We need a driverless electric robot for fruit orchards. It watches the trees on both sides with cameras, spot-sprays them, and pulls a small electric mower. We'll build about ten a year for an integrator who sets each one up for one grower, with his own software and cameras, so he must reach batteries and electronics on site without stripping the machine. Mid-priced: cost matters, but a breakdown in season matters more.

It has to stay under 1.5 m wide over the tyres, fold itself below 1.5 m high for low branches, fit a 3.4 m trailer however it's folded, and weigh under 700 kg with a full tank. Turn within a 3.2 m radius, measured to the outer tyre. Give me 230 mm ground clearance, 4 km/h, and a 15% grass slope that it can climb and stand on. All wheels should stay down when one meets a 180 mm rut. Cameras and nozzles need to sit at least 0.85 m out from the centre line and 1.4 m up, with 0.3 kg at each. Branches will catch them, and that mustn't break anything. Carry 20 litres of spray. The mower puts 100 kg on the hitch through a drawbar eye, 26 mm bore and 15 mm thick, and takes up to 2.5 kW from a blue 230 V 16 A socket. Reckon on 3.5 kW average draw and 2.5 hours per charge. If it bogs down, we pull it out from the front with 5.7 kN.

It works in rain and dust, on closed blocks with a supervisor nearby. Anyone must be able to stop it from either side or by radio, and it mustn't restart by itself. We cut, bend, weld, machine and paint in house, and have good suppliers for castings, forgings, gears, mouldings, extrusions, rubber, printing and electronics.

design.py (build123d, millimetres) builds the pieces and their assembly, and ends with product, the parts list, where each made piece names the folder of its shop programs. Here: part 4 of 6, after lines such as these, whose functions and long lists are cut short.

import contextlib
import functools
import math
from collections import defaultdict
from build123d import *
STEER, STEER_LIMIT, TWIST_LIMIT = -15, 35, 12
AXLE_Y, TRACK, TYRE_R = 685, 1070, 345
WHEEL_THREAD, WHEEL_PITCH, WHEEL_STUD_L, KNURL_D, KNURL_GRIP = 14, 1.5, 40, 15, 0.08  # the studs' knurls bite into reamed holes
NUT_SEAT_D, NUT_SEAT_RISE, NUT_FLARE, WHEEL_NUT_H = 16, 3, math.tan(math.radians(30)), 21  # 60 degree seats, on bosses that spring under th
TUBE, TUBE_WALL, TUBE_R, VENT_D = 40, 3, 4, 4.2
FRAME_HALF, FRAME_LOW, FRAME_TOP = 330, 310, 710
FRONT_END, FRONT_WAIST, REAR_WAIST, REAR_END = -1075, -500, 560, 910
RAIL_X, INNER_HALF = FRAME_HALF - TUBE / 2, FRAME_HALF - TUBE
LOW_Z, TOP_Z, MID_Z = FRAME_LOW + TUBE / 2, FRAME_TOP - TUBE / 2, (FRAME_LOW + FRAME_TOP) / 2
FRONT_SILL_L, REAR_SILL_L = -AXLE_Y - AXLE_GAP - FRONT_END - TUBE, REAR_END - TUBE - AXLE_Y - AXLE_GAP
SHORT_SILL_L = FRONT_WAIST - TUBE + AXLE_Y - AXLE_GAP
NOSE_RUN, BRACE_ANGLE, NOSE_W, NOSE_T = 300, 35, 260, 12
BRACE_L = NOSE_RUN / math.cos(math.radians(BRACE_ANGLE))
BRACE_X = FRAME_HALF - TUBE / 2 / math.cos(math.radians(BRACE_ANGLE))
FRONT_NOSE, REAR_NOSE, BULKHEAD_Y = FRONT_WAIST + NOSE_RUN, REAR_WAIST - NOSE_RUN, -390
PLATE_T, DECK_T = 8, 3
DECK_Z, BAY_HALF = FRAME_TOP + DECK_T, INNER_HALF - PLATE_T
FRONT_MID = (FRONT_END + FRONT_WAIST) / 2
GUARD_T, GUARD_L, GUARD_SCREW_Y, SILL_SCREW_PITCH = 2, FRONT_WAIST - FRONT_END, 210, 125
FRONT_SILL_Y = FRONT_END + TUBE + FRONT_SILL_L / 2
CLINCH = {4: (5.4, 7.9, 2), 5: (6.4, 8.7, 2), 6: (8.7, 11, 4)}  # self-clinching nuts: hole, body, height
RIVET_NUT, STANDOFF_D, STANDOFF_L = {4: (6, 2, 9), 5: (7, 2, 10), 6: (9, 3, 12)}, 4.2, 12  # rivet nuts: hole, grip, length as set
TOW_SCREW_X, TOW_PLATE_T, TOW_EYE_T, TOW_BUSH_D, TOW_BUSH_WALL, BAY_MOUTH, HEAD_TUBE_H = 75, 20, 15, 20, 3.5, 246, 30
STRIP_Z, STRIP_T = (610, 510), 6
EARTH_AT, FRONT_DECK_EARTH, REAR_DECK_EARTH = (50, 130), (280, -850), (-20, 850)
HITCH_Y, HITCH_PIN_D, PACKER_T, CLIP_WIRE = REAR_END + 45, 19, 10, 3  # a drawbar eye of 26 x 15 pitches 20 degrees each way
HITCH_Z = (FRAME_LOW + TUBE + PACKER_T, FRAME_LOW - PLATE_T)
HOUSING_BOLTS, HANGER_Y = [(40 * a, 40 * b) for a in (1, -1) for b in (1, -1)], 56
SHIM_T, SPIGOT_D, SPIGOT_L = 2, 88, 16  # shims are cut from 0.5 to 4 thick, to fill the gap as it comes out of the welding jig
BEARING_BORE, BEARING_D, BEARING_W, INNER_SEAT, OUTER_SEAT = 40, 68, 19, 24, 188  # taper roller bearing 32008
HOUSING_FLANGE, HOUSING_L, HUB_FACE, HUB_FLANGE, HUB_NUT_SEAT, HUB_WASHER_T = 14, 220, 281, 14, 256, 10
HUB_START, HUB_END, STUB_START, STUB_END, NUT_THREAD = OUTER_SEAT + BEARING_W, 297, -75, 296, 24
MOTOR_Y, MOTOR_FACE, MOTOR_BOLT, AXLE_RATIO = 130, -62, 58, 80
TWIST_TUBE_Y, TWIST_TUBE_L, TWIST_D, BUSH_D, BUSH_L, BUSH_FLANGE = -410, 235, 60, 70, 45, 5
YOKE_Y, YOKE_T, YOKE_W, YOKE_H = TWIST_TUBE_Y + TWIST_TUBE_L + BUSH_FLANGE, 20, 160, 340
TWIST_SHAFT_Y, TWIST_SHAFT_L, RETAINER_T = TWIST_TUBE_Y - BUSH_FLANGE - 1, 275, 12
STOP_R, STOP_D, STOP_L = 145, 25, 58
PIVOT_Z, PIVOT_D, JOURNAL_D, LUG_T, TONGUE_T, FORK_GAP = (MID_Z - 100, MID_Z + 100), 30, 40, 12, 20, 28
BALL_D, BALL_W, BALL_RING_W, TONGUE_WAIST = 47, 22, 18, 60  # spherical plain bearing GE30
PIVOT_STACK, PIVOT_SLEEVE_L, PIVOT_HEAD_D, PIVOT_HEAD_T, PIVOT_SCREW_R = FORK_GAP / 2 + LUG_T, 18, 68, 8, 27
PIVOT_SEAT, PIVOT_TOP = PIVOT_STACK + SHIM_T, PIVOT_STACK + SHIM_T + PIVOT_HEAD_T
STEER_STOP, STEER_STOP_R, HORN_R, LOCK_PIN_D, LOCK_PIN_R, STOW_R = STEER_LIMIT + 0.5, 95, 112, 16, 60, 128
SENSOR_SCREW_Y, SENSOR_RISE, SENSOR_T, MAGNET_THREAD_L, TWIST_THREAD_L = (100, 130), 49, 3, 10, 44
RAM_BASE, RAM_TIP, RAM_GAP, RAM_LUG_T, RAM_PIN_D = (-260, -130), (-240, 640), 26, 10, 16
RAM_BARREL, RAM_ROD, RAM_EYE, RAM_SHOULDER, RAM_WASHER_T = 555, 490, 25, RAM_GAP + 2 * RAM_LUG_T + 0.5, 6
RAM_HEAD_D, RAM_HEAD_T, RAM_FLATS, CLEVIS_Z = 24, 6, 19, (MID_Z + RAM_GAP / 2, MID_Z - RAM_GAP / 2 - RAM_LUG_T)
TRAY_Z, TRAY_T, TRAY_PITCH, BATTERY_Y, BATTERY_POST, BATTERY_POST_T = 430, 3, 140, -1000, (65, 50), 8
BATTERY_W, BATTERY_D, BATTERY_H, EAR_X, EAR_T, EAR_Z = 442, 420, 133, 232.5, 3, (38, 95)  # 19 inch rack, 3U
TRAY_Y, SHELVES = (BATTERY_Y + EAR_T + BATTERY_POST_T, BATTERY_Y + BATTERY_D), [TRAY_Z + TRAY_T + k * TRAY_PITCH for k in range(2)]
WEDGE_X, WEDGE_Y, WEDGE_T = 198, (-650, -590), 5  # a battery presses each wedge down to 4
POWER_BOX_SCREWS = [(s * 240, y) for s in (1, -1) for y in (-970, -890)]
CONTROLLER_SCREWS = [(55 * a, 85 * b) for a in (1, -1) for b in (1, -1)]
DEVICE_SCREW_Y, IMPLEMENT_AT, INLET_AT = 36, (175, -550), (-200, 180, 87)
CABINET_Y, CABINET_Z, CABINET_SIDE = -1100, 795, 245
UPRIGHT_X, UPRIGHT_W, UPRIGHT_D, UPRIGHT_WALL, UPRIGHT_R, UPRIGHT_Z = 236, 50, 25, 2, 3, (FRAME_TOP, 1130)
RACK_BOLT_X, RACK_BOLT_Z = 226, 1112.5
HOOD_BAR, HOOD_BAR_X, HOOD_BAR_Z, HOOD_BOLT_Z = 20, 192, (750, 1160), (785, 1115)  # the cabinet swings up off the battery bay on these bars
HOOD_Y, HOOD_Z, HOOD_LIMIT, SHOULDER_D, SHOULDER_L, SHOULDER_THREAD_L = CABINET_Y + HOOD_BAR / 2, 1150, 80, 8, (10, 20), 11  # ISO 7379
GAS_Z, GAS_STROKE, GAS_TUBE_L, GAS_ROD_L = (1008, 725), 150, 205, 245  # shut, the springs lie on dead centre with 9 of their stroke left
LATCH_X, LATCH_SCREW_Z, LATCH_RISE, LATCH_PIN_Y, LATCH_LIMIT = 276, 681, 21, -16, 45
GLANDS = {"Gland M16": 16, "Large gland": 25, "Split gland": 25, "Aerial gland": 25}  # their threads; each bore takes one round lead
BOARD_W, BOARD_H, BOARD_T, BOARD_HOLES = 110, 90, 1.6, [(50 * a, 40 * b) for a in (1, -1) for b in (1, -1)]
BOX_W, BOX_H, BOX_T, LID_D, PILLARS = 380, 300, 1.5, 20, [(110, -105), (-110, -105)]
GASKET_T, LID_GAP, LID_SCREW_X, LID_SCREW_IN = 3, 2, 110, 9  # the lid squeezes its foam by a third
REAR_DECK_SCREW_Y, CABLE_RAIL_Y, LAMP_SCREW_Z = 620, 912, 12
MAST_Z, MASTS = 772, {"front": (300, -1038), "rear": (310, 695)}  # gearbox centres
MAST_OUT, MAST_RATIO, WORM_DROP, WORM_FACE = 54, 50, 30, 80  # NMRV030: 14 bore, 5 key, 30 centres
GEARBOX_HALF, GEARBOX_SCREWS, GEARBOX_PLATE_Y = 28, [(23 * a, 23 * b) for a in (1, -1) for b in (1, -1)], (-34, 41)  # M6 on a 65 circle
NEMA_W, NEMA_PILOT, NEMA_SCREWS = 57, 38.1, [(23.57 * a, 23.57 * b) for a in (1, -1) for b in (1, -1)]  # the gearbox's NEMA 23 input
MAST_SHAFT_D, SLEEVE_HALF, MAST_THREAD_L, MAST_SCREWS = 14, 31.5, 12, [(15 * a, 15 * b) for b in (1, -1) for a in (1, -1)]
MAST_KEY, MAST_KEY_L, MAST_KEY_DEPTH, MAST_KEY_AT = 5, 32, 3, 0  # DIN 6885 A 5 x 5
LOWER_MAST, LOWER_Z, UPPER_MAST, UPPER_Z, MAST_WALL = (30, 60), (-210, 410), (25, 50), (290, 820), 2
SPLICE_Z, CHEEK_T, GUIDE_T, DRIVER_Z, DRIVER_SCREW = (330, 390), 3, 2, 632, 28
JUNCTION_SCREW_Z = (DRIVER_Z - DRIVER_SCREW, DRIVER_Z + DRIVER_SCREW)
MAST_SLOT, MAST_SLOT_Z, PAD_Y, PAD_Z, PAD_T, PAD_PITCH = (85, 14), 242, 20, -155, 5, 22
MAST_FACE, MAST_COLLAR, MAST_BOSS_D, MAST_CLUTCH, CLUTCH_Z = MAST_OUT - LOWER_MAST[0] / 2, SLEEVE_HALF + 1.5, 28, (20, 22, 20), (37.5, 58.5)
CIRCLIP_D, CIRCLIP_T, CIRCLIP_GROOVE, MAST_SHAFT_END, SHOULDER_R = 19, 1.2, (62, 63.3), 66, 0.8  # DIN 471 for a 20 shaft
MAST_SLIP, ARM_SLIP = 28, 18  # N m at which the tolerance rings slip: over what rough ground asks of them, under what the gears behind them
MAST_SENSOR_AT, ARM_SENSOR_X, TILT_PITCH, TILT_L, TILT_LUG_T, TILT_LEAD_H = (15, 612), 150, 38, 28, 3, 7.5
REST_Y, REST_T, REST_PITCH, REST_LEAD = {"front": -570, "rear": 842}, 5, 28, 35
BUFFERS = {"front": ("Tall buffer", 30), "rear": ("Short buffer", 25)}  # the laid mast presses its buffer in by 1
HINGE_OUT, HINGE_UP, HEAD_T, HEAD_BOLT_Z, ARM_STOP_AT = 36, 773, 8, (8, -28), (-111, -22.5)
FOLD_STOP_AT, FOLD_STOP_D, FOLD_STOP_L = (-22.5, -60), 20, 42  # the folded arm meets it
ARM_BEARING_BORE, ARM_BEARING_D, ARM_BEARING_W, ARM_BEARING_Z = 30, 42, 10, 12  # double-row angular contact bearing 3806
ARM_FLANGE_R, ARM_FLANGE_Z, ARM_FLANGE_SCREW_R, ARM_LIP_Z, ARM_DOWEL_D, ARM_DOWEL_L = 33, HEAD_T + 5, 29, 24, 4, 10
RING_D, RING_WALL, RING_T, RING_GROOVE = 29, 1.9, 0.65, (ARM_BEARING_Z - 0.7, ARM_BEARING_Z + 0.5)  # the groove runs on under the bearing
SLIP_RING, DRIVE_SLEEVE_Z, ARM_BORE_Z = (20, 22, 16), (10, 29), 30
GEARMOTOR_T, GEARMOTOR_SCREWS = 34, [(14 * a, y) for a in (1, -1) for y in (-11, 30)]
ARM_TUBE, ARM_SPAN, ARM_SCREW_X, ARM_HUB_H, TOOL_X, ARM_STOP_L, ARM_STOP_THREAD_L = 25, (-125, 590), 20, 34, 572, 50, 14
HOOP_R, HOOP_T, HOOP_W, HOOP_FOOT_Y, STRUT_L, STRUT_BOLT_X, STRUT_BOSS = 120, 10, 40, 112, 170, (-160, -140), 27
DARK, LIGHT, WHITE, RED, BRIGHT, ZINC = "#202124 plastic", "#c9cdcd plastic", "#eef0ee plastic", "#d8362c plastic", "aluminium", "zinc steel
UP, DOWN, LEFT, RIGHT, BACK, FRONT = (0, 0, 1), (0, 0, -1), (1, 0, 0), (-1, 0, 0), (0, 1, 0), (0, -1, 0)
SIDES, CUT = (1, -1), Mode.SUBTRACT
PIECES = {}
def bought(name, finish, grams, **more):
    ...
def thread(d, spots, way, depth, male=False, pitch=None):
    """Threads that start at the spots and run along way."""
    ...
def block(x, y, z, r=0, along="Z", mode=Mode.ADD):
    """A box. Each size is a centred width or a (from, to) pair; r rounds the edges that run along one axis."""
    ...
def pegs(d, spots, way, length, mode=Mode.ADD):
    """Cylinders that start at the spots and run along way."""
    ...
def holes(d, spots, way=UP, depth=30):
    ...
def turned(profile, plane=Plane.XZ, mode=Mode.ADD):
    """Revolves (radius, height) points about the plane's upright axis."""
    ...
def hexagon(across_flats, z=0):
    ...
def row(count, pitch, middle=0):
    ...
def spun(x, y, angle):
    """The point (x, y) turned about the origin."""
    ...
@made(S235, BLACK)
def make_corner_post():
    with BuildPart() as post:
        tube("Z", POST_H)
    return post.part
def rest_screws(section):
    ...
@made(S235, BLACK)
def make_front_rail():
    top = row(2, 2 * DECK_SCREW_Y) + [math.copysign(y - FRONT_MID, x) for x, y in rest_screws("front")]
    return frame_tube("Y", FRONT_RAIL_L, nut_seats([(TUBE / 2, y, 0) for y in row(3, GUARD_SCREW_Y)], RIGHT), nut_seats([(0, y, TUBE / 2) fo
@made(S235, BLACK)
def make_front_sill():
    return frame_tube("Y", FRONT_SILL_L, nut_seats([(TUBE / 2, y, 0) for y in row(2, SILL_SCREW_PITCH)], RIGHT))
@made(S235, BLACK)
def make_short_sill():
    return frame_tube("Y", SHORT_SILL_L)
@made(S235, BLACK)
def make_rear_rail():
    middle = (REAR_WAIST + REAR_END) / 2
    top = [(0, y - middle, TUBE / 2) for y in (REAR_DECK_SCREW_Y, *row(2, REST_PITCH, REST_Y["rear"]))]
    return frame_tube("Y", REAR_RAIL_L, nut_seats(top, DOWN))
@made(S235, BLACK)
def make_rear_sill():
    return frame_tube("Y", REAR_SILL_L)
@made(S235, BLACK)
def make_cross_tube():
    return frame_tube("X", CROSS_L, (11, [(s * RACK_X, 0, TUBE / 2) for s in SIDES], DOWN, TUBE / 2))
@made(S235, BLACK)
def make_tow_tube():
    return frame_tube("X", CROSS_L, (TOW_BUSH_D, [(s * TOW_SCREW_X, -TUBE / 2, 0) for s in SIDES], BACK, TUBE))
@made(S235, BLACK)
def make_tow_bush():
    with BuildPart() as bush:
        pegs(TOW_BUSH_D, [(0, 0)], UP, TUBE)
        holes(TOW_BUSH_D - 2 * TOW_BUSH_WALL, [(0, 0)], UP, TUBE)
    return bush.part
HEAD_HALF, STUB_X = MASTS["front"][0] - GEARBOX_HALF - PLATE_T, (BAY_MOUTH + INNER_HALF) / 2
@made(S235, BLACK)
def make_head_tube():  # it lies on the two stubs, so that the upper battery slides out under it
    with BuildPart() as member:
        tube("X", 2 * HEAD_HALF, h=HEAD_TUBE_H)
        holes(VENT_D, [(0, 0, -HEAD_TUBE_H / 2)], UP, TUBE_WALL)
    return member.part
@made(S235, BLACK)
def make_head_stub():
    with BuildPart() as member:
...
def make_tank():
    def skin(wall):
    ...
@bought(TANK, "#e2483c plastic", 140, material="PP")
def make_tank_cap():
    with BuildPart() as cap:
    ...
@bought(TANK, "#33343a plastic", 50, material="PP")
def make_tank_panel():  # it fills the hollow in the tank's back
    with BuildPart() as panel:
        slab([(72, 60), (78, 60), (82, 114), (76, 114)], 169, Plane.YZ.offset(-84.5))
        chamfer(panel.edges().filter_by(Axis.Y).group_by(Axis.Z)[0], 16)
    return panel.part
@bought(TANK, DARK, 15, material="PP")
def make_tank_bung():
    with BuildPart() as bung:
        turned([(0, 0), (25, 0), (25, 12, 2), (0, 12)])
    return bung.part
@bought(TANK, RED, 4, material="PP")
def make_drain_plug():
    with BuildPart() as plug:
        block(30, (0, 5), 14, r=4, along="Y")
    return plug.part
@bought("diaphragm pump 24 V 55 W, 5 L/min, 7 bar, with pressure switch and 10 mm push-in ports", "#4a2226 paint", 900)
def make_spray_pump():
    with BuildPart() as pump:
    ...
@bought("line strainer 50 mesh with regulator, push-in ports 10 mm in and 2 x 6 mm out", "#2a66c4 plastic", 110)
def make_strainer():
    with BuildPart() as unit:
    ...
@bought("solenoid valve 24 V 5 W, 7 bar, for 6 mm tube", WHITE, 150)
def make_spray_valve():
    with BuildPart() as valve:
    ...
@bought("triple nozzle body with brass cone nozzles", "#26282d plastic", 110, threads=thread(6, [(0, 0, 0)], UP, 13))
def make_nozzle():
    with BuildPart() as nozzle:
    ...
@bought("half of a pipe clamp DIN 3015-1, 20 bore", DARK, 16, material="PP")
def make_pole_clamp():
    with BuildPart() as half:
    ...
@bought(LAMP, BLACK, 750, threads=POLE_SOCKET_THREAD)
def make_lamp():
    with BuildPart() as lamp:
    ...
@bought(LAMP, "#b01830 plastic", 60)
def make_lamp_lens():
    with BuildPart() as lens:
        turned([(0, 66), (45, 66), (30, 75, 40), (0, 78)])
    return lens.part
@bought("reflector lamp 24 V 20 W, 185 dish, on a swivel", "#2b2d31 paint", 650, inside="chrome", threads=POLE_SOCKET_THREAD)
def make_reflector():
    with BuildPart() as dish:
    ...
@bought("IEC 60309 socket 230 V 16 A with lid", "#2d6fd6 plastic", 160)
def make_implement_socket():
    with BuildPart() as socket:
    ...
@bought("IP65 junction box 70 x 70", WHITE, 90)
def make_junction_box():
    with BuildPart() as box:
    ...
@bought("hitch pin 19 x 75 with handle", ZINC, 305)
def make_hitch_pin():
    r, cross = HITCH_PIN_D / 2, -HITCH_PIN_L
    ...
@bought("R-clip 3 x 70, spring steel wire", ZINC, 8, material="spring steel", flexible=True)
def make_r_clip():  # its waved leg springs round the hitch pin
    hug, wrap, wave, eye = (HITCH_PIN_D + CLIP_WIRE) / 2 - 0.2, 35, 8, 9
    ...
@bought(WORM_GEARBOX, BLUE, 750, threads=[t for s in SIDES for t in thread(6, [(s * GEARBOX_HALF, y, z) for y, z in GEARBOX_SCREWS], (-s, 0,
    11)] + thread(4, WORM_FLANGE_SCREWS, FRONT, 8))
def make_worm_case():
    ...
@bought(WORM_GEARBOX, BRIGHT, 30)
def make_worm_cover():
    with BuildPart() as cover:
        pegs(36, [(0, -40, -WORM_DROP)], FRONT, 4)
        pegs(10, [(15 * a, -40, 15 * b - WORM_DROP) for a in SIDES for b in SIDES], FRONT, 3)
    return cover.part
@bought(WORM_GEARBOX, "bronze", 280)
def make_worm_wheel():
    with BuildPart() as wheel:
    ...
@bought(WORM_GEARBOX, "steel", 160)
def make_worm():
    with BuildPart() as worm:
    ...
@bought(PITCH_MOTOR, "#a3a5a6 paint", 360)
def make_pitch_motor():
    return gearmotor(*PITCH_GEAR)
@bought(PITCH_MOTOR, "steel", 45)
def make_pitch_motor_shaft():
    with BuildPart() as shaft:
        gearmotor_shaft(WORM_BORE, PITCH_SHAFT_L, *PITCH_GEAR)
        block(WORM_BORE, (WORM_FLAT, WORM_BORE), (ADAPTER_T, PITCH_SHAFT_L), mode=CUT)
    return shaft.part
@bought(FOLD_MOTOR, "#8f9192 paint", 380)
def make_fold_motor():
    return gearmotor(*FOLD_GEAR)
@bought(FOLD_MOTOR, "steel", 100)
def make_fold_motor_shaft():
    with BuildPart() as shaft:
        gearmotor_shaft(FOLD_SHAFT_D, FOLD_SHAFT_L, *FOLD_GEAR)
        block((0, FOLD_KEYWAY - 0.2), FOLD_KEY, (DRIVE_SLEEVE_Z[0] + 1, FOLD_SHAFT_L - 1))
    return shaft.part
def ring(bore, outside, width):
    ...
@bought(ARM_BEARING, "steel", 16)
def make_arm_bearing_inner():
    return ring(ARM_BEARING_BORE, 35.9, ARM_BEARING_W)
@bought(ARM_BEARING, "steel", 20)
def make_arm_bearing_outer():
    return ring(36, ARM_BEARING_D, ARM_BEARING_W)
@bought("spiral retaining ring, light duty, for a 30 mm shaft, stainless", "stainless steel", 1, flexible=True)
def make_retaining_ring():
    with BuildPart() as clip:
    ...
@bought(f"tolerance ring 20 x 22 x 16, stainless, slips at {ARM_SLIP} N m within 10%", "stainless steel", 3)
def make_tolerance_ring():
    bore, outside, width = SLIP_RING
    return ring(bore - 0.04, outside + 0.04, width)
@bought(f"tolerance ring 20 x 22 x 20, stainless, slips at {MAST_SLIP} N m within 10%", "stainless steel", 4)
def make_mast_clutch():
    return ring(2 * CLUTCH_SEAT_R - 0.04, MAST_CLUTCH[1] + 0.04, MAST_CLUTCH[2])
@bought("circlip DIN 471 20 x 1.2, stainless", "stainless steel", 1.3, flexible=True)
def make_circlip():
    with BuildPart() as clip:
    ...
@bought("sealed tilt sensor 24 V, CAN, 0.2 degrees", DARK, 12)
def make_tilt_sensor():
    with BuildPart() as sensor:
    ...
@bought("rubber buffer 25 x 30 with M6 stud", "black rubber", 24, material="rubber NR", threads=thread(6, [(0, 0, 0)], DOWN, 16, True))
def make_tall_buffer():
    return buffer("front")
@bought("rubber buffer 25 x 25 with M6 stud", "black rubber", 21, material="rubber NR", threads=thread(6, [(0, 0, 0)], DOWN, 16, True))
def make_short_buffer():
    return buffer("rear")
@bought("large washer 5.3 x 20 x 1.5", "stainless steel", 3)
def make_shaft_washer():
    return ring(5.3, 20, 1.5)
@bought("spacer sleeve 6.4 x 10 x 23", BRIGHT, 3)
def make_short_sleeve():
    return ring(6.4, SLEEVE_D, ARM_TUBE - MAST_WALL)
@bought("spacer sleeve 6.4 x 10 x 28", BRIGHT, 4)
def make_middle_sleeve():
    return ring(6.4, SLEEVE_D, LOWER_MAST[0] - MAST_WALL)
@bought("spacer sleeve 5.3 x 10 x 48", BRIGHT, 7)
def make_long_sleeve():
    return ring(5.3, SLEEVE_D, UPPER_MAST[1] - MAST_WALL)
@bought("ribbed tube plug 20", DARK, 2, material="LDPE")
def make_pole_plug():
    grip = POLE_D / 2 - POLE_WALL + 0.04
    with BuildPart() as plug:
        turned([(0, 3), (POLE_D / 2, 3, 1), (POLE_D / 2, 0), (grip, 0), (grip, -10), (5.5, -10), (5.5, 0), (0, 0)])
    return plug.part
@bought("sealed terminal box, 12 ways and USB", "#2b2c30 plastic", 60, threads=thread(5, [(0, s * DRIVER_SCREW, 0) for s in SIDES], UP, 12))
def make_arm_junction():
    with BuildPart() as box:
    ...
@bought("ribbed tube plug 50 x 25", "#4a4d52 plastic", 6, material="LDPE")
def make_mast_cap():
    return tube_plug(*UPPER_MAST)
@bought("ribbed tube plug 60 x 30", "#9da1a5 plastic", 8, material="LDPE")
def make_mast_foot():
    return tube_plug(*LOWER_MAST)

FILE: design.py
@bought("mini ball head, M6 foot and 1/4-20 stud", BRIGHT, 40, threads=thread(6, [(0, 0, 0)], UP, 13) + thread(6.35, [(0, 0, 32)], UP, 5, True, 1.27))
def make_camera_mount():
    with BuildPart() as mount:
        turned([(3, 0), (11, 0), (11, 17, 3), (4, 22), (4, 27), (11, 28), (11, 32), (3.175, 32), (3.175, 37), (0, 37), (0, 13), (3, 13)])
    return mount.part


CAMERA = "stereo depth camera 124 x 26 x 29, USB 5 V"


@bought(CAMERA, BRIGHT, 100, threads=thread(6.35, [(0, 0, 0)], UP, 7, pitch=1.27))
def make_camera():
    with BuildPart() as camera:
        block((-13, 12), 124, (0, 29), r=13, along="X")
        holes(6.35, [(0, 0)], UP, 7)
    return camera.part


@bought(CAMERA, "#101114 plastic", 12)
def make_camera_window():
    with BuildPart() as window:
        block((12, 13.5), 119, (2.5, 26.5), r=11, along="X")
        holes(9, [(13.5, y, 14.5) for y in (-47, -12, 18, 47)], RIGHT, 0.6)
    return window.part


# Standard fasteners. Screws that have no lock nut are set with medium thread locker.

ACROSS_FLATS = {4: 7, 5: 8, 6: 10, 8: 13, 10: 16, 12: 18, 14: 21, 16: 24, 20: 30, 24: 36}
STANDARDS = {"Cap screw": "ISO4762", "Button screw": "ISO7380", "Bolt": "ISO4017", "Dowel": "ISO2338", "Tapping screw": "TAPPING", "Nut": "ISO4032",
             "Lock nut": "ISO10511", "Washer": "ISO7089", "Insert": "INSERT", "Clinch nut": "CLINCH", "Standoff": "STANDOFF", "Gland": "GLAND"}


def make_cap_screw(d, length):
    head = {3: 5.5, 4: 7, 5: 8.5, 6: 10, 8: 13, 10: 16}[d]
    with BuildPart() as screw:
        turned([(0, -length), (d / 2, -length), (d / 2, 0), (head / 2, 0), (head / 2, 0.9 * d), (0.45 * head, d), (0, d)])
        extrude(hexagon(0.8 * d, d), -0.55 * d, mode=CUT)
    return screw.part


def make_button_screw(d, length):
    head, high = 1.9 * d if d < 6 else 1.75 * d, 0.55 * d
    with BuildPart() as screw:
        turned([(0, -length), (d / 2, -length), (d / 2, 0), (head / 2, 0), (head / 2, 0.2 * high), (0.36 * head, 0.75 * high), (0.22 * head, high), (0, high)])
        extrude(hexagon(0.6 * d, high), -0.6 * high, mode=CUT)
    return screw.part


def make_tapping_screw(d, length):
    with BuildPart() as screw:
        turned([(0, -length), (0.4, -length), (d / 2, 0.8 * d - length), (d / 2, 0), (0.95 * d, 0), (0.95 * d, 0.45 * d), (0.6 * d, 0.8 * d), (0, 0.8 * d)])
    return screw.part


def make_bolt(d, length):
    with BuildPart() as bolt:
        extrude(hexagon(ACROSS_FLATS[d]), 0.625 * d)
        pegs(d, [(0, 0)], DOWN, length)
    return bolt.part


def make_dowel(d, length):
    with BuildPart() as pin:
        pegs(d, [(0, 0)], UP, length)
        chamfer(pin.edges().filter_by(GeomType.CIRCLE), 0.1 * d)
    return pin.part


def make_standoff(d, length):
    return ring(d, STANDOFF_D, length)


def make_nut(d, height):
    with BuildPart() as nut:
        extrude(hexagon(ACROSS_FLATS[d]), height)
        holes(d, [(0, 0)])
    return nut.part


def make_insert():
    with BuildPart() as insert:
        pegs(5, [(0, 0)], DOWN, 8)
        holes(4, [(0, 0)], DOWN, 8)
    return insert.part


def make_clinch_nut(d):
    hole, body, height = CLINCH[d]
    with BuildPart() as nut:
        turned([(d / 2, -0.9), (hole / 2, -0.9), (hole / 2, 0), (body / 2, 0), (body / 2, height), (d / 2, height)])
    return nut.part


def make_rivet_nut(d):  # as set
    hole, grip, length = RIVET_NUT[d]
    r = hole / 2
    with BuildPart() as nut:
        turned([(d / 2, 0), (r, 0), (r, -grip), (r + 1.2, -grip), (r + 1.2, -grip - 1.5), (r, -grip - 1.5), (r, -length), (d / 2, -length)])
    return nut.part


def make_gland():
    with BuildPart() as gland:
        extrude(hexagon(19), 3.5)
        turned([(0, -8), (8, -8), (8, 0), (7.6, 0), (7.6, 5.5), (10.6, 5.5), (10.6, 19), (7.6, 25), (0, 25)])
        holes(10, [(0, 0, -8)], UP, 33)
    return gland.part


# Layout: where each copy sits, on which link, what joins it, and how it is put in

PLACES, BODIES, MEMBERS = defaultdict(list), defaultdict(list), {}
JOINS, JOINTS, LOOPS, COUPLES, DRIVES, STOPS, BENDS, TOOLS, WHEELS, ORDER = [], [], [], [], [], [], [], [], [], [[]]
HANDS = {1: "left", -1: "right"}


def at(origin, z=UP, x=None):
    return Plane(origin, x_dir=x, z_dir=z).location

class Link:
    """One moving body, seen from a frame in which its pieces are laid out."""

    def __init__(self, name, frame=Location()):
        self.name, self.frame = name, frame

    def __mul__(self, place):
        return Link(self.name, self.frame * place)

    def on(self, name):
        return Link(name, self.frame)

    def point(self, *p):
        return [round(v, 3) for v in (self.frame * Pos(*p)).position]

    def way(self, v):
        return [round(c, 6) for c in (self.frame * Pos(*v)).position - self.frame.position]

    def copy(self, piece, place=Location(), **joins):
        """Places a copy and returns its name; joins: the kind of join, and the copies that it is joined to."""
        PLACES[piece].append(self.frame * place)
        name = f"{piece}-{len(PLACES[piece])}"
        BODIES[self.name].append(name)
        JOINS.extend([name, other, how] for how, others in joins.items() for other in others)
        return name

    def put(self, names, way=UP, travel=100, path=None):
        move = {"path": [self.way(v) for v in path]} if path else {"from": self.way(way), "travel": travel}
        ORDER[-1].append({"put": names, **(move if ORDER[-1] else {})})

    def fit(self, piece, place=Location(), way=UP, travel=100, path=None, **joins):
        name = self.copy(piece, place, **joins)
        self.put([name], way, travel, path)
        return name

    def fasten(self, piece, spots, way, travel=None, path=None, **joins):
        """Fasteners that bear at the spots, with their heads toward way."""
        kind, size = piece.rsplit(" ", 1)
        PIECES[piece] = {"bought": f"{STANDARDS[kind]} {size}"}
        names = [self.copy(piece, at(p, way), **joins) for p in spots]
        self.put(names, way, travel or float(size.partition("x")[2] or 0) + 12, path)
        return names

    def clinch(self, sheet, nuts, z, way):
        """Self-clinching nuts, by size, pressed into the face of a sheet that lies at z."""
        for d, spots in nuts.items():
            self.fasten(f"Clinch nut M{d}", lifted(spots, z), way, press=[sheet])

    def rivet_nuts(self, member, d, spots, way):
        """Rivet nuts that are set into a tube's wall from outside."""
        piece, length = f"Rivet nut M{d}", RIVET_NUT[d][2]
        PIECES[piece] = {"bought": f"knurled steel rivet nut M{d}", "finish": ZINC, "grams": d - 3, "set": True,
            "threads": thread(d, [(0, 0, 0)], DOWN, length)}
        self.put([self.copy(piece, at(p, way), stake=[member]) for p in spots], way, 2 * length)

    def sleeves(self, piece, middles, way, width):
        """Sleeves that keep a tube of that width from being crushed; each goes into its seat in the wall toward way, and stops on the other wall."""
        self.put([self.copy(piece, at(Vector(p) + Vector(way) * (MAST_WALL - width / 2), way)) for p in middles], way, width + 5)

    @contextlib.contextmanager
    def group(self, name, way=UP, travel=100, path=None):
        """What is fitted inside this block is built on the bench, and then put in as one."""
        ORDER.append([])
        yield
        steps = ORDER.pop()
        self.put([f"@{name}"], way, travel, path)
        ORDER[-1].insert(-1, {"group": name, "steps": steps})

    def hinge(self, name, moves, point, axis, **more):
        JOINTS.append({"name": name, "type": "hinge", "on": self.name, "moves": moves, "at": self.point(*point), "axis": self.way(axis), **more})


FRONT_FRAME, YOKE, REAR_FRAME = Link("front frame"), Link("yoke"), Link("rear frame", Rot(0, 0, STEER))


def ram_length(steer):
    return (Vector(spun(*RAM_TIP, steer)) - Vector(RAM_BASE)).length


def ram_heading(steer):
    run = Vector(spun(*RAM_TIP, steer)) - Vector(RAM_BASE)
    return math.degrees(math.atan2(-run.X, run.Y))


RAM_BODY = Link("ram barrel", Pos(*RAM_BASE, MID_Z) * Rot(0, 0, ram_heading(STEER)))
FORKS = [at((0, 0, z), (0, 0, -s), (-s, 0, 0)) for s, z in zip(SIDES, PIVOT_Z)]  # the z of each points away from the other


def lifted(spots, z):
    return [(x, y, z) for x, y in spots]


def braces(frame, posts, y, way):
    """Four braces that run from the posts at y toward the nose; way is +1 rearward and -1 forward."""
    angle, names = math.radians(BRACE_ANGLE), []
    for s in SIDES:
        along = Vector(-s * math.sin(angle), way * math.cos(angle))
        across = (along * math.cos(angle) - Vector(0, way)) / math.sin(angle)
        for z in (LOW_Z, TOP_Z):
            names.append(frame.fit("Brace", at(Vector(s * BRACE_X, y, z) + along * BRACE_L / 2, along, across), (0, way, 0), 40, weld=[posts[s]]))
    return names


def gearbox_plate(section, frame, s, members):
    x, y = MASTS[section]
    return frame.fit("Gearbox plate", at((s * (x - GEARBOX_HALF - PLATE_T / 2) - PLATE_T / 2, y, MAST_Z), LEFT, BACK), UP, 120, weld=members)


def weld_front_frame():
    frame, front_y, waist_y = FRONT_FRAME, FRONT_END + TUBE / 2, FRONT_WAIST - TUBE / 2
    tow = frame.fit("Tow tube", Pos(0, front_y, LOW_Z))
    for s in SIDES:
        frame.fit("Tow bush", at((s * TOW_SCREW_X, FRONT_END, LOW_Z), BACK), FRONT, 50, weld=[tow])
    posts, walls, brackets = {}, [], []
    for s in SIDES:
        out, inward, hand = (s, 0, 0), (-s, 0, 0), Rot(0, 0, 90 - 90 * s)
        corner = frame.fit("Corner post", Pos(s * RAIL_X, front_y, MID_Z), out, weld=[tow])
        stub = frame.fit("Head stub", Pos(s * STUB_X, front_y, TOP_Z) * hand, weld=[corner])
        rail = frame.fit("Front rail", Pos(s * RAIL_X, FRONT_MID, TOP_Z) * hand, BACK, weld=[corner])
        sill = frame.fit("Front sill", Pos(s * RAIL_X, FRONT_SILL_Y, LOW_Z) * hand, BACK, weld=[corner])
        posts[s] = frame.fit("Corner post", Pos(s * RAIL_X, waist_y, MID_Z), BACK, weld=[rail])
        short = frame.fit("Short sill", Pos(s * RAIL_X, FRONT_WAIST - TUBE - SHORT_SILL_L / 2, LOW_Z), out, weld=[posts[s]])
        walls.append(frame.fit("Axle plate", at((s * BAY_HALF, -AXLE_Y, TYRE_R), out, (0, s, 0)), inward, weld=[rail, sill, short]))
        walls.append(frame.fit("Battery post", at((s * INNER_HALF, BATTERY_Y + EAR_T, MID_Z), (0, 0, -s), inward), inward, weld=[rail, sill]))
        brackets += [stub, gearbox_plate("front", frame, s, [stub, walls[-1]])]
        MEMBERS[s, "front rail"], MEMBERS[s, "front sill"], MEMBERS[s, "stub"] = rail, sill, stub
    head = frame.fit("Head tube", Pos(0, front_y, FRAME_TOP + HEAD_TUBE_H / 2), FRONT, weld=brackets)
    frame.fit("Cross tube", Pos(0, waist_y, TOP_Z), weld=posts.values())
    MEMBERS["trays"] = [frame.fit("Battery tray", Pos(0, sum(TRAY_Y) / 2, z - TRAY_T), UP, 400, weld=walls) for z in SHELVES]
    cone = braces(frame, posts, FRONT_WAIST, 1)
    with frame.group("twist housing", BACK, 260):  # welded, and then bored, before it goes into the frame
        housing = frame.fit("Twist tube", at((0, TWIST_TUBE_Y, MID_Z), BACK, UP))
        frame.fit("Bulkhead", at((0, BULKHEAD_Y + PLATE_T, MID_Z), FRONT, LEFT), FRONT, 50, weld=[housing, *cone])
        nose = frame.fit("Front nose", at((0, FRONT_NOSE + NOSE_T, MID_Z), FRONT, LEFT), BACK, 50, weld=[housing, *cone])
    for s in SIDES:
        upright = frame.fit("Cabinet upright", at((s * UPRIGHT_X, CABINET_Y + UPRIGHT_D / 2, sum(UPRIGHT_Z) / 2), UP, (s, 0, 0)), FRONT, weld=[head])
        for piece, x, z, member in (("Hinge lug", UPRIGHT_X - UPRIGHT_W / 2 - PLATE_T, HOOD_Z, upright), ("Spring tab", HOOD_BAR_X - HOOD_BAR / 2, GAS_Z[1], head)):
            frame.fit(piece, at((s * (x + PLATE_T / 2) - PLATE_T / 2, HOOD_Y, z), LEFT, BACK), FRONT, 40, weld=[member])
        MEMBERS[s, "upright"] = upright
    return nose, housing


def weld_rear_frame():
    frame, waist_y, end_y, nose_y = REAR_FRAME, REAR_WAIST + TUBE / 2, REAR_END - TUBE / 2, REAR_NOSE - NOSE_T
    stand = frame.fit("Stand tube", Pos(0, waist_y, TOP_Z))
    posts, corners, plates = {}, {}, {}
    for s in SIDES:
        out = (s, 0, 0)
        posts[s] = frame.fit("Corner post", Pos(s * RAIL_X, waist_y, MID_Z), out, weld=[stand])
        rail = frame.fit("Rear rail", Pos(s * RAIL_X, (REAR_WAIST + REAR_END) / 2, TOP_Z), BACK, weld=[posts[s]])
        corners[s] = frame.fit("Corner post", Pos(s * RAIL_X, end_y, MID_Z), BACK, weld=[rail])
        sill = frame.fit("Rear sill", Pos(s * RAIL_X, REAR_END - TUBE - REAR_SILL_L / 2, LOW_Z), out, weld=[corners[s]])
        plates[s] = frame.fit("Axle plate", at((s * BAY_HALF, AXLE_Y, TYRE_R), out, (0, s, 0)), (-s, 0, 0), weld=[rail, sill, posts[s]])
        gearbox_plate("rear", frame, s, [plates[s]])
        MEMBERS[s, "rear rail"] = rail
    lugs = [frame.fit("Ram lug", Pos(*RAM_TIP, z), LEFT, weld=[plates[-1]]) for z in CLEVIS_Z]
    frame.fit("Pin keeper", Pos(*RAM_TIP, CLEVIS_Z[0] + RAM_LUG_T), UP, 20, weld=lugs[:1])
    MEMBERS.update(stand=stand, tail=frame.fit("Tail tube", Pos(0, end_y, TOP_Z), BACK, weld=corners.values()))
    hitch = frame.fit("Cross tube", Pos(0, end_y, LOW_Z), BACK, weld=corners.values())
    packer = frame.fit("Hitch packer", Pos(0, end_y, FRAME_LOW + TUBE), BACK, weld=[hitch])
    for z, seat in zip(HITCH_Z, (packer, hitch)):
        frame.fit("Hitch plate", Pos(0, HITCH_Y, z), BACK, weld=[seat])
    for z in STRIP_Z:
        frame.fit("Tail strip", at((0, REAR_END, z), BACK, RIGHT), BACK, weld=corners.values())
    nose = frame.fit("Rear nose", at((0, nose_y, MID_Z), BACK, RIGHT), FRONT, weld=braces(frame, posts, REAR_WAIST, -1))
    tongues = [(frame * fork).fit("Tongue", Pos(0, 0, -TONGUE_T / 2), FRONT, weld=[nose]) for fork in FORKS]
    frame.fit("Tongue web", at((-PLATE_T / 2, nose_y, MID_Z), LEFT, BACK), LEFT, 150, weld=[nose, *tongues])
    return tongues


def pin_ram(link, spot):
    """The keeper holds the pin by a flat; the nut tightens on the pin's shoulder, and leaves the clevis unpinched."""
    top = CLEVIS_Z[0] + RAM_LUG_T
    link.fit("Ram pin", Pos(*spot, top), UP, 75)
    link.fit("Thick washer", at((*spot, top - RAM_SHOULDER), DOWN), DOWN, 30)
    link.fasten("Lock nut M12", [(*spot, top - RAM_SHOULDER - RAM_WASHER_T)], DOWN, 25)


def pin_pivot(fork):
    """The pin is screwed to the outer lug; its nut clamps the ball through a sleeve that floats in the inner lug."""
    seat = -BALL_W / 2 - PIVOT_SLEEVE_L
    fork.fit("Pivot shim", Pos(0, 0, PIVOT_STACK), UP, 20)
    fork.fit("Pivot pin", travel=105)
    fork.fasten("Cap screw M6x20", lifted(PIVOT_SCREWS, PIVOT_TOP), UP)
    fork.fit("Pivot sleeve", Pos(0, 0, seat), path=[(0, 0, -57), (100, 0, 0)])
    fork.fasten("Washer M24", [(0, 0, seat)], DOWN, path=[(0, 0, -39), (100, 0, 0)])
    fork.fasten("Lock nut M24x1.5", [(0, 0, seat - 4)], DOWN, path=[(0, 0, -35), (100, 0, 0)])


def centre_joint(nose, housing):
    """The yoke twists in the front frame and carries the steering pivot and the actuator's eye."""
    frame = FRONT_FRAME
    for y, way in ((TWIST_TUBE_Y, 1), (TWIST_TUBE_Y + TWIST_TUBE_L, -1)):
        frame.fit("Twist bush", at((0, y, MID_Z), (0, way, 0)), (0, -way, 0), 60, press=[housing])
    frame.fit("Grease nipple", Pos(0, TWIST_TUBE_Y + TWIST_TUBE_L / 2, MID_Z + 45), UP, 30)
    with YOKE.group("yoke", BACK, 300):
        plate = YOKE.fit("Yoke plate", at((0, YOKE_Y + YOKE_T, MID_Z), FRONT, LEFT))
        YOKE.fit("Twist shaft", at((0, TWIST_SHAFT_Y, MID_Z), BACK), FRONT, 50, weld=[plate])
        stop = YOKE.fit("Twist stop", at((0, FRONT_NOSE - 2, MID_Z + STOP_R), BACK), FRONT, 50, weld=[plate])
        for fork in FORKS:
            lugs = [(YOKE * fork).fit("Yoke lug", at((0, 0, s * FORK_GAP / 2), (0, 0, s), (s, 0, 0)), BACK, weld=[plate]) for s in SIDES]
            (YOKE * fork).fit("Steering stop", Pos(0, -STEER_STOP_R), UP, 70, weld=lugs)
        arms = [YOKE.fit("Yoke arm", Pos(0, 0, z), BACK, weld=[plate]) for z in CLEVIS_Z]
        YOKE.fit("Pin keeper", Pos(*RAM_BASE, CLEVIS_Z[0] + RAM_LUG_T), UP, 20, weld=arms[:1])
    YOKE.fit("Retainer", at((0, TWIST_SHAFT_Y, MID_Z), FRONT), FRONT, 60)
    YOKE.fit("Wedge washer", at((0, TWIST_SHAFT_Y - RETAINER_T, MID_Z), FRONT), FRONT, 30)
    YOKE.fasten("Bolt M20x50", [(0, TWIST_SHAFT_Y - RETAINER_T - 3.4, MID_Z)], FRONT)
    with YOKE.group("rear frame", BACK, 200):
        for fork, tongue in zip(FORKS, weld_rear_frame()):
            seat = REAR_FRAME * fork
            seat.put([seat.copy("Pivot ring", press=[tongue]), (YOKE * fork).copy("Pivot ball")], UP, 40)
            seat.fit("Grease nipple", at((TONGUE_WAIST, 0, 0), LEFT), LEFT, 30)
        ram = [RAM_BODY.copy("Ram barrel"), RAM_BODY.on("ram rod").copy("Ram rod", Pos(0, ram_length(STEER), 0))]
        RAM_BODY.put(ram, FRONT, 450)
        pin_ram(REAR_FRAME, RAM_TIP)
    for fork in FORKS:
        pin_pivot(YOKE * fork)
    pin_ram(YOKE, RAM_BASE)
    YOKE.fit("Lock pin", Pos(0, -STOW_R, PIVOT_Z[1] + PIVOT_STACK), UP, 80, rests=lugs[:1])
    YOKE.fit("Sensor magnet", Pos(0, 0, PIVOT_Z[1] + PIVOT_TOP), UP, 30)
    top = REAR_FRAME * Pos(0, 0, PIVOT_Z[1] + TONGUE_T / 2)
    with top.group("steering sensor"):
        top.fit("Sensor bracket")
        top.fit("Angle sensor", Pos(0, 0, SENSOR_RISE), DOWN, 30)
        top.fasten("Cap screw M4x10", [(12 * s, 0, SENSOR_RISE + 3) for s in SIDES], UP)
    top.fasten("Cap screw M6x16", [(24 * s, y, 3) for s, y in zip(SIDES, SENSOR_SCREW_Y)], UP)

    ends = (-STEER_LIMIT, STEER_LIMIT)
    frame.hinge("twist", YOKE.name, (0, YOKE_Y, MID_Z), BACK, range=[-TWIST_LIMIT, TWIST_LIMIT], holds_by="load")
    STOPS.extend({"joint": "twist", "at": s * TWIST_LIMIT, "between": [stop, nose]} for s in SIDES)
    YOKE.hinge("steer", REAR_FRAME.name, (0, 0, MID_Z), UP, range=[a - STEER for a in ends])
    YOKE.hinge("ram swing", RAM_BODY.name, (*RAM_BASE, MID_Z), UP)
    JOINTS.append({"name": "ram stroke", "type": "slide", "on": RAM_BODY.name, "moves": "ram rod", "at": RAM_BODY.point(0, RAM_BARREL, 0),
                   "axis": RAM_BODY.way(BACK),
                   "range": sorted(round(ram_length(a) - ram_length(STEER), 1) for a in ends)})
    LOOPS.append({"between": ["ram rod", REAR_FRAME.name], "at": REAR_FRAME.point(*RAM_TIP, MID_Z), "axis": UP})
    DRIVES.append({"joint": "steer", "by": ram, "rated": 990, "peak": 990, "speed": 10, "brake": True})  # 6 kN on a lever of 166 at the least


def axle(section, frame, heading):
    """Transaxle, motor and both wheel ends; heading turns the motor toward the robot's middle."""
    y = -AXLE_Y if section == "front" else AXLE_Y
    case, rotor = frame * (Pos(0, y, TYRE_R) * Rot(0, 0, heading)), f"{section} rotor"
    ends = {s: Link(f"{section} {HANDS[s]} wheel", frame.frame * at((s * INNER_HALF, y, TYRE_R), (s, 0, 0), UP)) for s in SIDES}
    motor = case * at((MOTOR_FACE, MOTOR_Y, 0), RIGHT, BACK)
    with case.group(f"{section} transaxle", DOWN, 200):
        outputs = {s: ends[s].copy("Transaxle output", Pos(0, 0, -INNER_HALF)) for s in SIDES}
        pinion = motor.on(rotor).copy("Transaxle input", Pos(0, 0, MOTOR_FACE))
        case.put([case.copy("Transaxle case"), pinion, *outputs.values()])
        by = [motor.copy("Motor stator"), motor.on(rotor).copy("Motor rotor")]
        motor.put([*by, motor.copy("Motor brake"), motor.copy("Motor encoder")], path=[(0, 0, 42), (200, 0, 0)])
        motor.fasten("Cap screw M8x25", [(MOTOR_BOLT * a, MOTOR_BOLT * b, 12) for a in SIDES for b in SIDES], UP)
    for s, wheel in ends.items():
        fixed = wheel.on(frame.name)
        fixed.fit("Axle shim", Pos(0, 0, -PLATE_T - SHIM_T), RIGHT, 200)
        fixed.fasten("Cap screw M8x25", lifted(HANGER_SPOTS, 0), UP)  # these hang the transaxle, with or without its wheel ends
    for s, wheel in ends.items():
        fixed = wheel.on(frame.name)
        with fixed.group(f"{wheel.name} end", UP, 120):
            housing = fixed.fit("Bearing housing")
            for seat, way in ((INNER_SEAT, DOWN), (OUTER_SEAT, UP)):
                fixed.put([fixed.copy("Bearing cup", at((0, 0, seat), way), press=[housing]), wheel.copy("Bearing cone", at((0, 0, seat), way))], way, 50)
                if way == DOWN:
                    wheel.fit("Stub axle", way=DOWN, travel=320)
                    wheel.fit("Bearing spacer", Pos(0, 0, INNER_SEAT), UP, 280)
            fixed.fit("Hub seal", Pos(0, 0, HOUSING_L - 9), UP, 100, press=[housing])
        fixed.fasten("Cap screw M10x40", lifted(HOUSING_BOLTS, HOUSING_FLANGE), UP)
        frame.hinge(wheel.name, wheel.name, (s * TRACK / 2, y, TYRE_R), LEFT)
    DRIVES.append({"joint": ends[1].name, "by": by, "rated": 172, "peak": 400, "speed": 225, "brake": True})  # each wheel: half of 4.8 N m x 80 x 0.9
    # The differential lets the two wheels turn at different speeds in a bend
    COUPLES.append({"follows": ends[-1].name, "drive": ends[1].name, "ratio": 1, "between": [outputs[-1], outputs[1]], "unit": True})
    case.hinge(rotor, rotor, (0, MOTOR_Y, 0), LEFT)
    COUPLES.append({"follows": rotor, "drive": ends[1].name, "ratio": AXLE_RATIO, "between": [pinion, outputs[1]], "unit": True})
    return list(ends.values())


def hub_and_wheel(wheel):
    """The nut, at 300 N m, clamps hub, outer cone, spacer and inner cone to the stub's collar; the rollers bear none of it."""
    with wheel.group(f"{wheel.name} hub", UP, 100):
        hub = wheel.fit("Wheel hub")
        wheel.put([wheel.copy("Wheel stud", at(p, DOWN), press=[hub]) for p in lifted(STUD_SPOTS, HUB_FACE - HUB_FLANGE)], DOWN, WHEEL_STUD_L + 10)
    wheel.fit("Hub washer", Pos(0, 0, HUB_NUT_SEAT), UP, 45)
    wheel.fasten("Lock nut M24x1.5", [(0, 0, HUB_NUT_SEAT + HUB_WASHER_T)], UP, 45)
    wheel.fit("Hub cap", Pos(0, 0, HUB_END), UP, 30, press=[hub])
    rim = wheel * Pos(0, 0, TRACK / 2 - INNER_HALF)
    tread = Rot(0, 0, 180) if "left" in wheel.name else Rot(0, 180, 0)  # all treads point the same way
    tyre = rim.copy("Tyre", tread)
    rim.put([tyre, rim.copy("Rim"), rim.copy("Tyre valve", Rot(0, 0, VALVE_ANGLE) * at((138.5, 0, VALVE_AT), RIGHT))], UP, 200)
    wheel.put([wheel.copy("Wheel nut", Pos(p)) for p in lifted(STUD_SPOTS, HUB_FACE + NUT_SEAT_RISE)], UP, 35)
    WHEELS.append([wheel.name, tyre])


def controller(link, screw):
    link.fit("Motor controller", way=UP, travel=40)
    link.fasten(screw, lifted(CONTROLLER_SCREWS, 8), UP)


def small_device(link, piece, screw):
    link.fit(piece, travel=60)
    link.fasten(screw, [(0, s * DEVICE_SCREW_Y, 3) for s in SIDES], UP)


def earth(link):
    """An earth lead's own screw, on a spot that is masked from the paint."""
    link.fit("Earth lug", travel=20)
    link.fasten("Cap screw M6x8", [(0, 0, 1)], UP)


def wedges(ceiling, z):
    """They stick under the tray or deck above a battery, and hold its far end down."""
    for s in SIDES:
        FRONT_FRAME.fit("Battery wedge", Pos(s * WEDGE_X, sum(WEDGE_Y) / 2, z), DOWN, 20, glue=[ceiling])


def front_bay():
    frame = FRONT_FRAME
    frame.clinch(MEMBERS["trays"][0], {6: POWER_BOX_SCREWS}, SHELVES[0], UP)
    wedges(MEMBERS["trays"][1], SHELVES[1] - TRAY_T)
    earth(frame * at((EARTH_AT[0], BULKHEAD_Y, MID_Z + EARTH_AT[1]), FRONT, LEFT))
    frame.fit("Power box", Pos(0, 0, TRAY_Z), path=[(0, 20, 0), (0, 0, -200)])
    frame.fasten("Cap screw M6x12", lifted(POWER_BOX_SCREWS, TRAY_Z - 3), DOWN)
    for s in SIDES:
        side = frame * at((s * FRAME_HALF, FRONT_MID, MID_Z), (s, 0, 0), (0, s, 0))
        for member, spots in (("front rail", GUARD_SCREWS[:3]), ("front sill", GUARD_SCREWS[3:])):
            side.rivet_nuts(MEMBERS[s, member], 6, [(s * y, z, 0) for y, z in spots], UP)
        frame.rivet_nuts(MEMBERS[s, "front rail"], 6, [(x, y, FRAME_TOP) for x, y in FRONT_DECK_SCREWS + rest_screws("front") if s * x > 0], UP)
        frame.rivet_nuts(MEMBERS[s, "stub"], 6, [(s * LATCH_X, FRONT_END, LATCH_SCREW_Z)], FRONT)
        frame.rivet_nuts(MEMBERS[s, "upright"], 5, [(s * RACK_BOLT_X, FRONT_END, RACK_BOLT_Z)], BACK)
        side.fit(f"{HANDS[s].capitalize()} guard", travel=250)
        side.fasten("Button screw M6x16", [(s * y, z, GUARD_T) for y, z in GUARD_SCREWS], UP)
    with frame.group("tow hook", FRONT):
        plate = frame.fit("Tow plate", at((0, FRONT_END, LOW_Z), FRONT, LEFT))
        frame.fit("Tow eye", Pos(0, FRONT_END - TOW_PLATE_T, LOW_Z - TOW_EYE_T / 2), FRONT, weld=[plate])
    frame.fasten("Bolt M12x80", [(s * TOW_SCREW_X, FRONT_END - TOW_PLATE_T, LOW_Z) for s in SIDES], FRONT)
    frame.fasten("Lock nut M12", [(s * TOW_SCREW_X, FRONT_END + TUBE, LOW_Z) for s in SIDES], BACK, 25)


def mast_gearbox(section, frame, s):
    """Worm gearbox and its gearmotor, on the frame's plate."""
    x, y = MASTS[section]
    name, box, out = f"{section} {HANDS[s]} mast", frame * Pos(s * x, y, MAST_Z), (s, 0, 0)
    motor, rotor = box * at((0, WORM_FACE, -WORM_DROP), FRONT, LEFT), f"{name} worm"
    with box.group(f"{name} gearbox", out):
        gears = [motor.on(rotor).copy("Worm"), box.on(name).copy("Worm wheel", at((0, 0, 0), out, UP))]
        box.put([box.copy("Worm case"), box.copy("Worm cover"), *gears])
        motor.fit("Motor adapter", way=DOWN, travel=20)
        motor.fasten("Cap screw M4x16", lifted(NEMA_SCREWS, 0), DOWN)
        by = [motor.copy("Pitch motor"), motor.on(rotor).copy("Pitch motor shaft")]
        motor.put(by, DOWN, 40)
        motor.fasten("Cap screw M4x40", lifted(GEARMOTOR_SCREWS, -GEARMOTOR_T), DOWN)
    box.fasten("Cap screw M6x16", [(-s * (GEARBOX_HALF + PLATE_T), a, b) for a, b in GEARBOX_SCREWS], (-s, 0, 0))
    box.hinge(name, name, (0, 0, 0), RIGHT, range=[0, 90])
    motor.hinge(rotor, rotor, (0, 0, 0), UP)
    COUPLES.append({"follows": rotor, "drive": name, "ratio": MAST_RATIO, "between": gears, "unit": True})
    DRIVES.append({"joint": name, "by": by, "rated": 22, "peak": MAST_SLIP, "speed": 19,
        "brake": True})  # 0.9 N m x 50 x 0.5, and 36 at the peak, of which the clutch passes 28


def mast_rest(section, frame, s):
    """Laid flat, the mast lies on the buffer and not on its worm."""
    out = (s, 0, 0)
    spot = (s * (MASTS[section][0] + MAST_OUT), REST_Y[section] + REST_LEAD)
    with frame.group(f"{section} {HANDS[s]} rest", UP, 40):
        frame.fit("Rest plate", at((s * RAIL_X, REST_Y[section], DECK_Z + REST_T / 2), (0, 0, s), out))
        rest = frame.fit(BUFFERS[section][0], Pos(*spot, DECK_Z + REST_T), UP, 30)
        frame.fasten("Lock nut M6", [(*spot, DECK_Z)], DOWN, 25)
    if section == "rear":
        frame.fit("Cable rail", Pos(s * RAIL_X, CABLE_RAIL_Y, DECK_Z + REST_T), UP, 40)
    seat = DECK_Z + REST_T + GUIDE_T * (section == "rear")
    frame.fasten("Button screw M6x20", [(x, y, seat) for x, y in rest_screws(section) if s * x > 0], UP)
    return rest


def mast_clutch(shaft):
    """A branch that pushes the arm with 36 N, either way, slips the ring and lays the mast over; the shaft then bears 125 MPa."""
    with shaft.group(f"{shaft.name} clutch", DOWN, 40):
        spindle = shaft.fit("Mast shaft")
        clutch = shaft.fit("Mast clutch", Pos(0, 0, (sum(CLUTCH_Z) - MAST_CLUTCH[2]) / 2), UP, 35, press=[spindle])
        shaft.fit("Mast hub", travel=40, press=[clutch])
        shaft.fit("Circlip", Pos(0, 0, CIRCLIP_GROOVE[0]), UP, 10, snap=[spindle])


def tilt_sensor(link):
    """It sits beyond the clutch, and tells the true angle after a slip; the navigation unit gives the frame's own tilt."""
    link.fit("Tilt sensor", travel=20)
    link.fasten("Tapping screw 3.5x13", [(0, y, TILT_LUG_T) for y in row(2, TILT_PITCH)], UP)


def camera_head(arm_link):
    root = arm_link * Pos(STRUT_X, 0, 0)
    for s in SIDES:
        with root.group(f"{arm_link.name} strut {HANDS[s]}", (0, s, 0), 40):
            strut = root.fit("Hoop strut", Rot(90 - 90 * s, 0, 0))
            root.fasten("Insert M4x8", [(0, s * HOOP_FOOT_Y, 0)], LEFT, press=[strut])  # it is melted in
    for s in SIDES:
        root.fasten("Washer M5", [(x, s * STRUT_BOSS, 0) for x in STRUT_BOLT_X], (0, s, 0))
    root.fasten("Cap screw M5x65", [(x, -STRUT_BOSS - 1, 0) for x in STRUT_BOLT_X], FRONT)
    root.fasten("Lock nut M5", [(x, STRUT_BOSS + 1, 0) for x in STRUT_BOLT_X], BACK, 14)
    mount = arm_link * Pos(TOOL_X, 0, ARM_TUBE / 2)
    with mount.group(f"{arm_link.name} camera", UP, 40):
        mount.fit("Camera mount")
        camera = mount.copy("Camera", Pos(0, 0, 32))
        mount.put([camera, mount.copy("Camera window", Pos(0, 0, 32))], UP, 20)
    root.fit("Hoop", at((0, 0, 0), LEFT, BACK), LEFT, 60)
    root.fasten("Cap screw M4x50", [(HOOP_W, s * HOOP_FOOT_Y, 0) for s in SIDES], LEFT)
    return camera


def arm_joint(fixed, hub, plate):
    """The bearing takes the arm's weight and tilt. The motor turns it through a ring that holds it level on rough ground, and slips before the gears are harmed."""
    fixed.fasten(f"Dowel {ARM_DOWEL_D}x{ARM_DOWEL_L}", lifted(ARM_DOWELS, HEAD_T - ARM_DOWEL_L / 2), UP, press=[plate])
    with fixed.group(f"{hub.name} bearing", UP, 30):
        housing = fixed.fit("Arm housing")
        rings = [fixed.copy("Arm bearing outer", Pos(0, 0, ARM_BEARING_Z), press=[housing]), hub.copy("Arm bearing inner", Pos(0, 0, ARM_BEARING_Z))]
        fixed.put(rings, DOWN, 25)
        boss = hub.fit("Arm hub", travel=30)
        hub.fit("Retaining ring", Pos(0, 0, ARM_BEARING_Z - RING_T), DOWN, 15, snap=[boss])
        clutch = hub.fit("Tolerance ring", Pos(0, 0, DRIVE_SLEEVE_Z[1] - SLIP_RING[2] - 1), DOWN, 30, press=[boss])
        hub.fit("Drive sleeve", way=DOWN, travel=30, press=[clutch])
        fixed.fit("Arm spacer", Pos(0, 0, HEAD_T), DOWN, 15)
    fixed.fasten("Cap screw M4x12", lifted(ARM_FLANGE_SCREWS, ARM_FLANGE_Z), UP)
    by = [fixed.copy("Fold motor"), hub.copy("Fold motor shaft")]
    fixed.put(by, DOWN, 40)
    fixed.fasten("Cap screw M4x40", lifted(GEARMOTOR_SCREWS, -GEARMOTOR_T), DOWN)
    DRIVES.append({"joint": hub.name, "by": by, "rated": 8, "peak": 10, "speed": 15,
        "brake": True})  # the gearmotor's rating

def mast(section, frame, s):
    """Mast, head and arm, laid out with x outboard on the left and inboard on the right."""
    x, y = MASTS[section]
    name, out, inward = f"{section} {HANDS[s]} mast", (s, 0, 0), (-s, 0, 0)
    shaft = Link(name, frame.frame * at((s * x, y, MAST_Z), out, UP))
    column = Link(name, frame.frame * Pos(s * (x + MAST_OUT), y, MAST_Z))
    head = column * Pos(s * HINGE_OUT, -UPPER_MAST[1] / 2, HINGE_UP)
    motor = head * at((0, 0, 0), FRONT, RIGHT)
    hub = motor.on(f"{section} {HANDS[s]} arm")
    arm_link = head.on(hub.name) * at((0, -ARM_HUB_H - ARM_TUBE / 2, 0), UP, out)
    lower_face, upper_face = LOWER_MAST[0] / 2, UPPER_MAST[0] / 2
    rest = mast_rest(section, frame, s)
    with column.group(name, out, 90):
        lower = column.fit("Lower mast", Rot(0, 0, 90 - 90 * s))
        column.sleeves("Middle sleeve", [(0, a, b) for a, b in MAST_SCREWS], out, LOWER_MAST[0])
        mast_clutch(shaft)
        column.fasten("Washer M6", [(s * lower_face, a, b) for a, b in MAST_SCREWS], out)
        column.fasten("Cap screw M6x40", [(s * (lower_face + 1.6), a, b) for a, b in MAST_SCREWS], out)
        shaft.fit("Mast key", Pos(MAST_SHAFT_D / 2 - MAST_KEY_DEPTH, 0, MAST_KEY_AT), LEFT, 20)
        column.fit("Mast foot", at((0, 0, LOWER_Z[0]), DOWN, LEFT), DOWN, 20, press=[lower])
        column.fit("Tail pad", at((s * lower_face, PAD_Y, PAD_Z), out, BACK), out, 20)
        column.fasten("Tapping screw 3.5x13", [(s * (lower_face + PAD_T), PAD_Y, z) for z in row(2, PAD_PITCH, PAD_Z)], out)
        with column.group(f"{name} upper", UP, 140):
            upper = column.fit("Upper mast")
            column.sleeves("Short sleeve", [(0, 0, z) for z in (*SPLICE_Z, *JUNCTION_SCREW_Z)], LEFT, UPPER_MAST[0])
        column.fit("Splice cheek", at((s * lower_face, 0, SPLICE_Z[0]), out, (0, s, 0)), out, 20)
        column.fasten("Cap screw M6x45", [(s * (lower_face + CHEEK_T), 0, z) for z in SPLICE_Z], out)
        column.fit("Cable guide", at((-s * lower_face, 0, SPLICE_Z[0] + 70), inward, (0, -s, 0)), inward, 30)
        column.fasten("Lock nut M6", [(-s * (lower_face + GUIDE_T), 0, z) for z in SPLICE_Z], inward, 30)
        column.fit("Mast cap", Pos(0, 0, UPPER_Z[1]), UP, 20, press=[upper])
        column.fit("Arm junction", at((-s * upper_face, 0, DRIVER_Z), inward, (0, -s, 0)), inward, 20)
        column.fasten("Washer M5", [(s * upper_face, 0, z) for z in JUNCTION_SCREW_Z], out)
        column.fasten("Button screw M5x35", [(s * (upper_face + 1), 0, z) for z in JUNCTION_SCREW_Z], out)
        tilt_sensor(column * at((s * upper_face, *MAST_SENSOR_AT), out, (0, s, 0)))
        with head.group(f"{name} head", FRONT, 70):
            arm_joint(motor, hub, head.fit("Head plate", at((0, -HEAD_T / 2, 0), (0, -s, 0), out)))
            arm_stop = head.fit("Arm stop", at((s * ARM_STOP_AT[0], -HEAD_T, ARM_STOP_AT[1]), FRONT), FRONT, 20)
            head.fasten("Cap screw M5x16", [(s * ARM_STOP_AT[0], 0, ARM_STOP_AT[1])], BACK)
            peg = head * at((s * FOLD_STOP_AT[0], -HEAD_T, FOLD_STOP_AT[1]), FRONT)
            fold_stop = peg.fit("Fold stop", travel=20)
            peg.fasten("Washer M5", [(0, 0, FOLD_STOP_L)], UP)
            peg.fasten("Cap screw M5x50", [(0, 0, FOLD_STOP_L + 1)], UP)
        column.sleeves("Long sleeve", [(0, 0, HINGE_UP + z) for z in HEAD_BOLT_Z], BACK, UPPER_MAST[1])
        column.fasten("Washer M5", [(0, UPPER_MAST[1] / 2, HINGE_UP + z) for z in HEAD_BOLT_Z], BACK)
        column.fasten("Cap screw M5x60", [(0, UPPER_MAST[1] / 2 + 1, HINGE_UP + z) for z in HEAD_BOLT_Z], BACK)
        with head.group(hub.name, FRONT, 60):
            bar = arm_link.fit("Camera arm" if section == "front" else "Spray arm", Rot(90 - 90 * s, 0, 0))
            arm_link.sleeves("Short sleeve", [(TOOL_X, 0, 0)], (0, 0, s), ARM_TUBE)
            tilt_sensor(arm_link * at((ARM_SENSOR_X, s * ARM_TUBE / 2, 0), (0, s, 0), UP))
            tool = camera_head(arm_link) if section == "front" else arm_link.fit("Nozzle", Pos(TOOL_X, 0, ARM_TUBE / 2), UP, 30)
            arm_link.fasten("Washer M6", [(TOOL_X, 0, -ARM_TUBE / 2)], DOWN)
            arm_link.fasten("Button screw M6x35", [(TOOL_X, 0, -ARM_TUBE / 2 - 1.6)], DOWN)
        hub.sleeves("Short sleeve", [(v * ARM_SCREW_X, 0, ARM_HUB_H + ARM_TUBE / 2) for v in SIDES], UP, ARM_TUBE)
        hub.fasten("Washer M5", [(v * ARM_SCREW_X, 0, ARM_HUB_H + ARM_TUBE) for v in SIDES], UP)
        hub.fasten("Cap screw M5x35", [(v * ARM_SCREW_X, 0, ARM_HUB_H + ARM_TUBE + 1) for v in SIDES], UP)
    way_in = [(0, 0, -24), (140, 0, 0), (0, -s * 160, 0), (0, 0, 400)]
    shaft.fit("Shaft washer", at((0, 0, -SLEEVE_HALF), DOWN), path=way_in)
    shaft.fasten("Cap screw M5x12", [(0, 0, -SLEEVE_HALF - 1.5)], DOWN, path=way_in)
    head.hinge(hub.name, hub.name, (0, 0, 0), (0, s, 0), range=[0, 90])
    STOPS.extend({"joint": hub.name, "at": angle, "between": [bar, stop]} for angle, stop in ((0, arm_stop), (90, fold_stop)))
    BENDS.append([rest, upper if section == "front" else lower])
    TOOLS.append({"on": tool, "at": arm_link.point(TOOL_X, 0, 50), "payload_kg": 0.3})


def glands(box, entries, out, wall, way_in):
    inward = Vector(out) * -1
    for kind, spot in entries:
        if kind == "Gland M16":
            box.fasten(kind, [spot], out, 30)
        else:
            box.fit(kind, at(spot, out, LEFT), out, 30)
    box.put([box.copy("Gland nut" if GLANDS[kind] == 16 else "Large gland nut", at(Vector(spot) + inward * wall, inward)) for kind, spot in entries], path=way_in)


def close_box(box, depth):
    """The lid hangs on the box's top wall, and is screwed to that and to the two pillars."""
    face = depth + LID_GAP + BOX_T
    with box.group(f"lid {depth}", UP, 40):
        lid = box.fit("Box lid", at((0, -BOX_T, face), DOWN, RIGHT))
        box.fit("Lid gasket", Pos(0, 0, face - BOX_T), DOWN, 30, glue=[lid])
    box.fasten("Button screw M5x12", lifted(PILLARS, face), UP)
    box.fasten("Button screw M4x6", [(x, y + 2 * BOX_T, z) for x, y, z in lid_nuts(depth)], BACK)


def board(link, sheet):
    """The link's origin lies on the back of the sheet."""
    link.fasten("Standoff M3x12", lifted(BOARD_HOLES, 0), UP, press=[sheet])
    link.fit("Output board", Pos(0, 0, STANDOFF_L), UP, 30)
    link.fasten("Cap screw M3x6", lifted(BOARD_HOLES, STANDOFF_L + BOARD_T), UP)
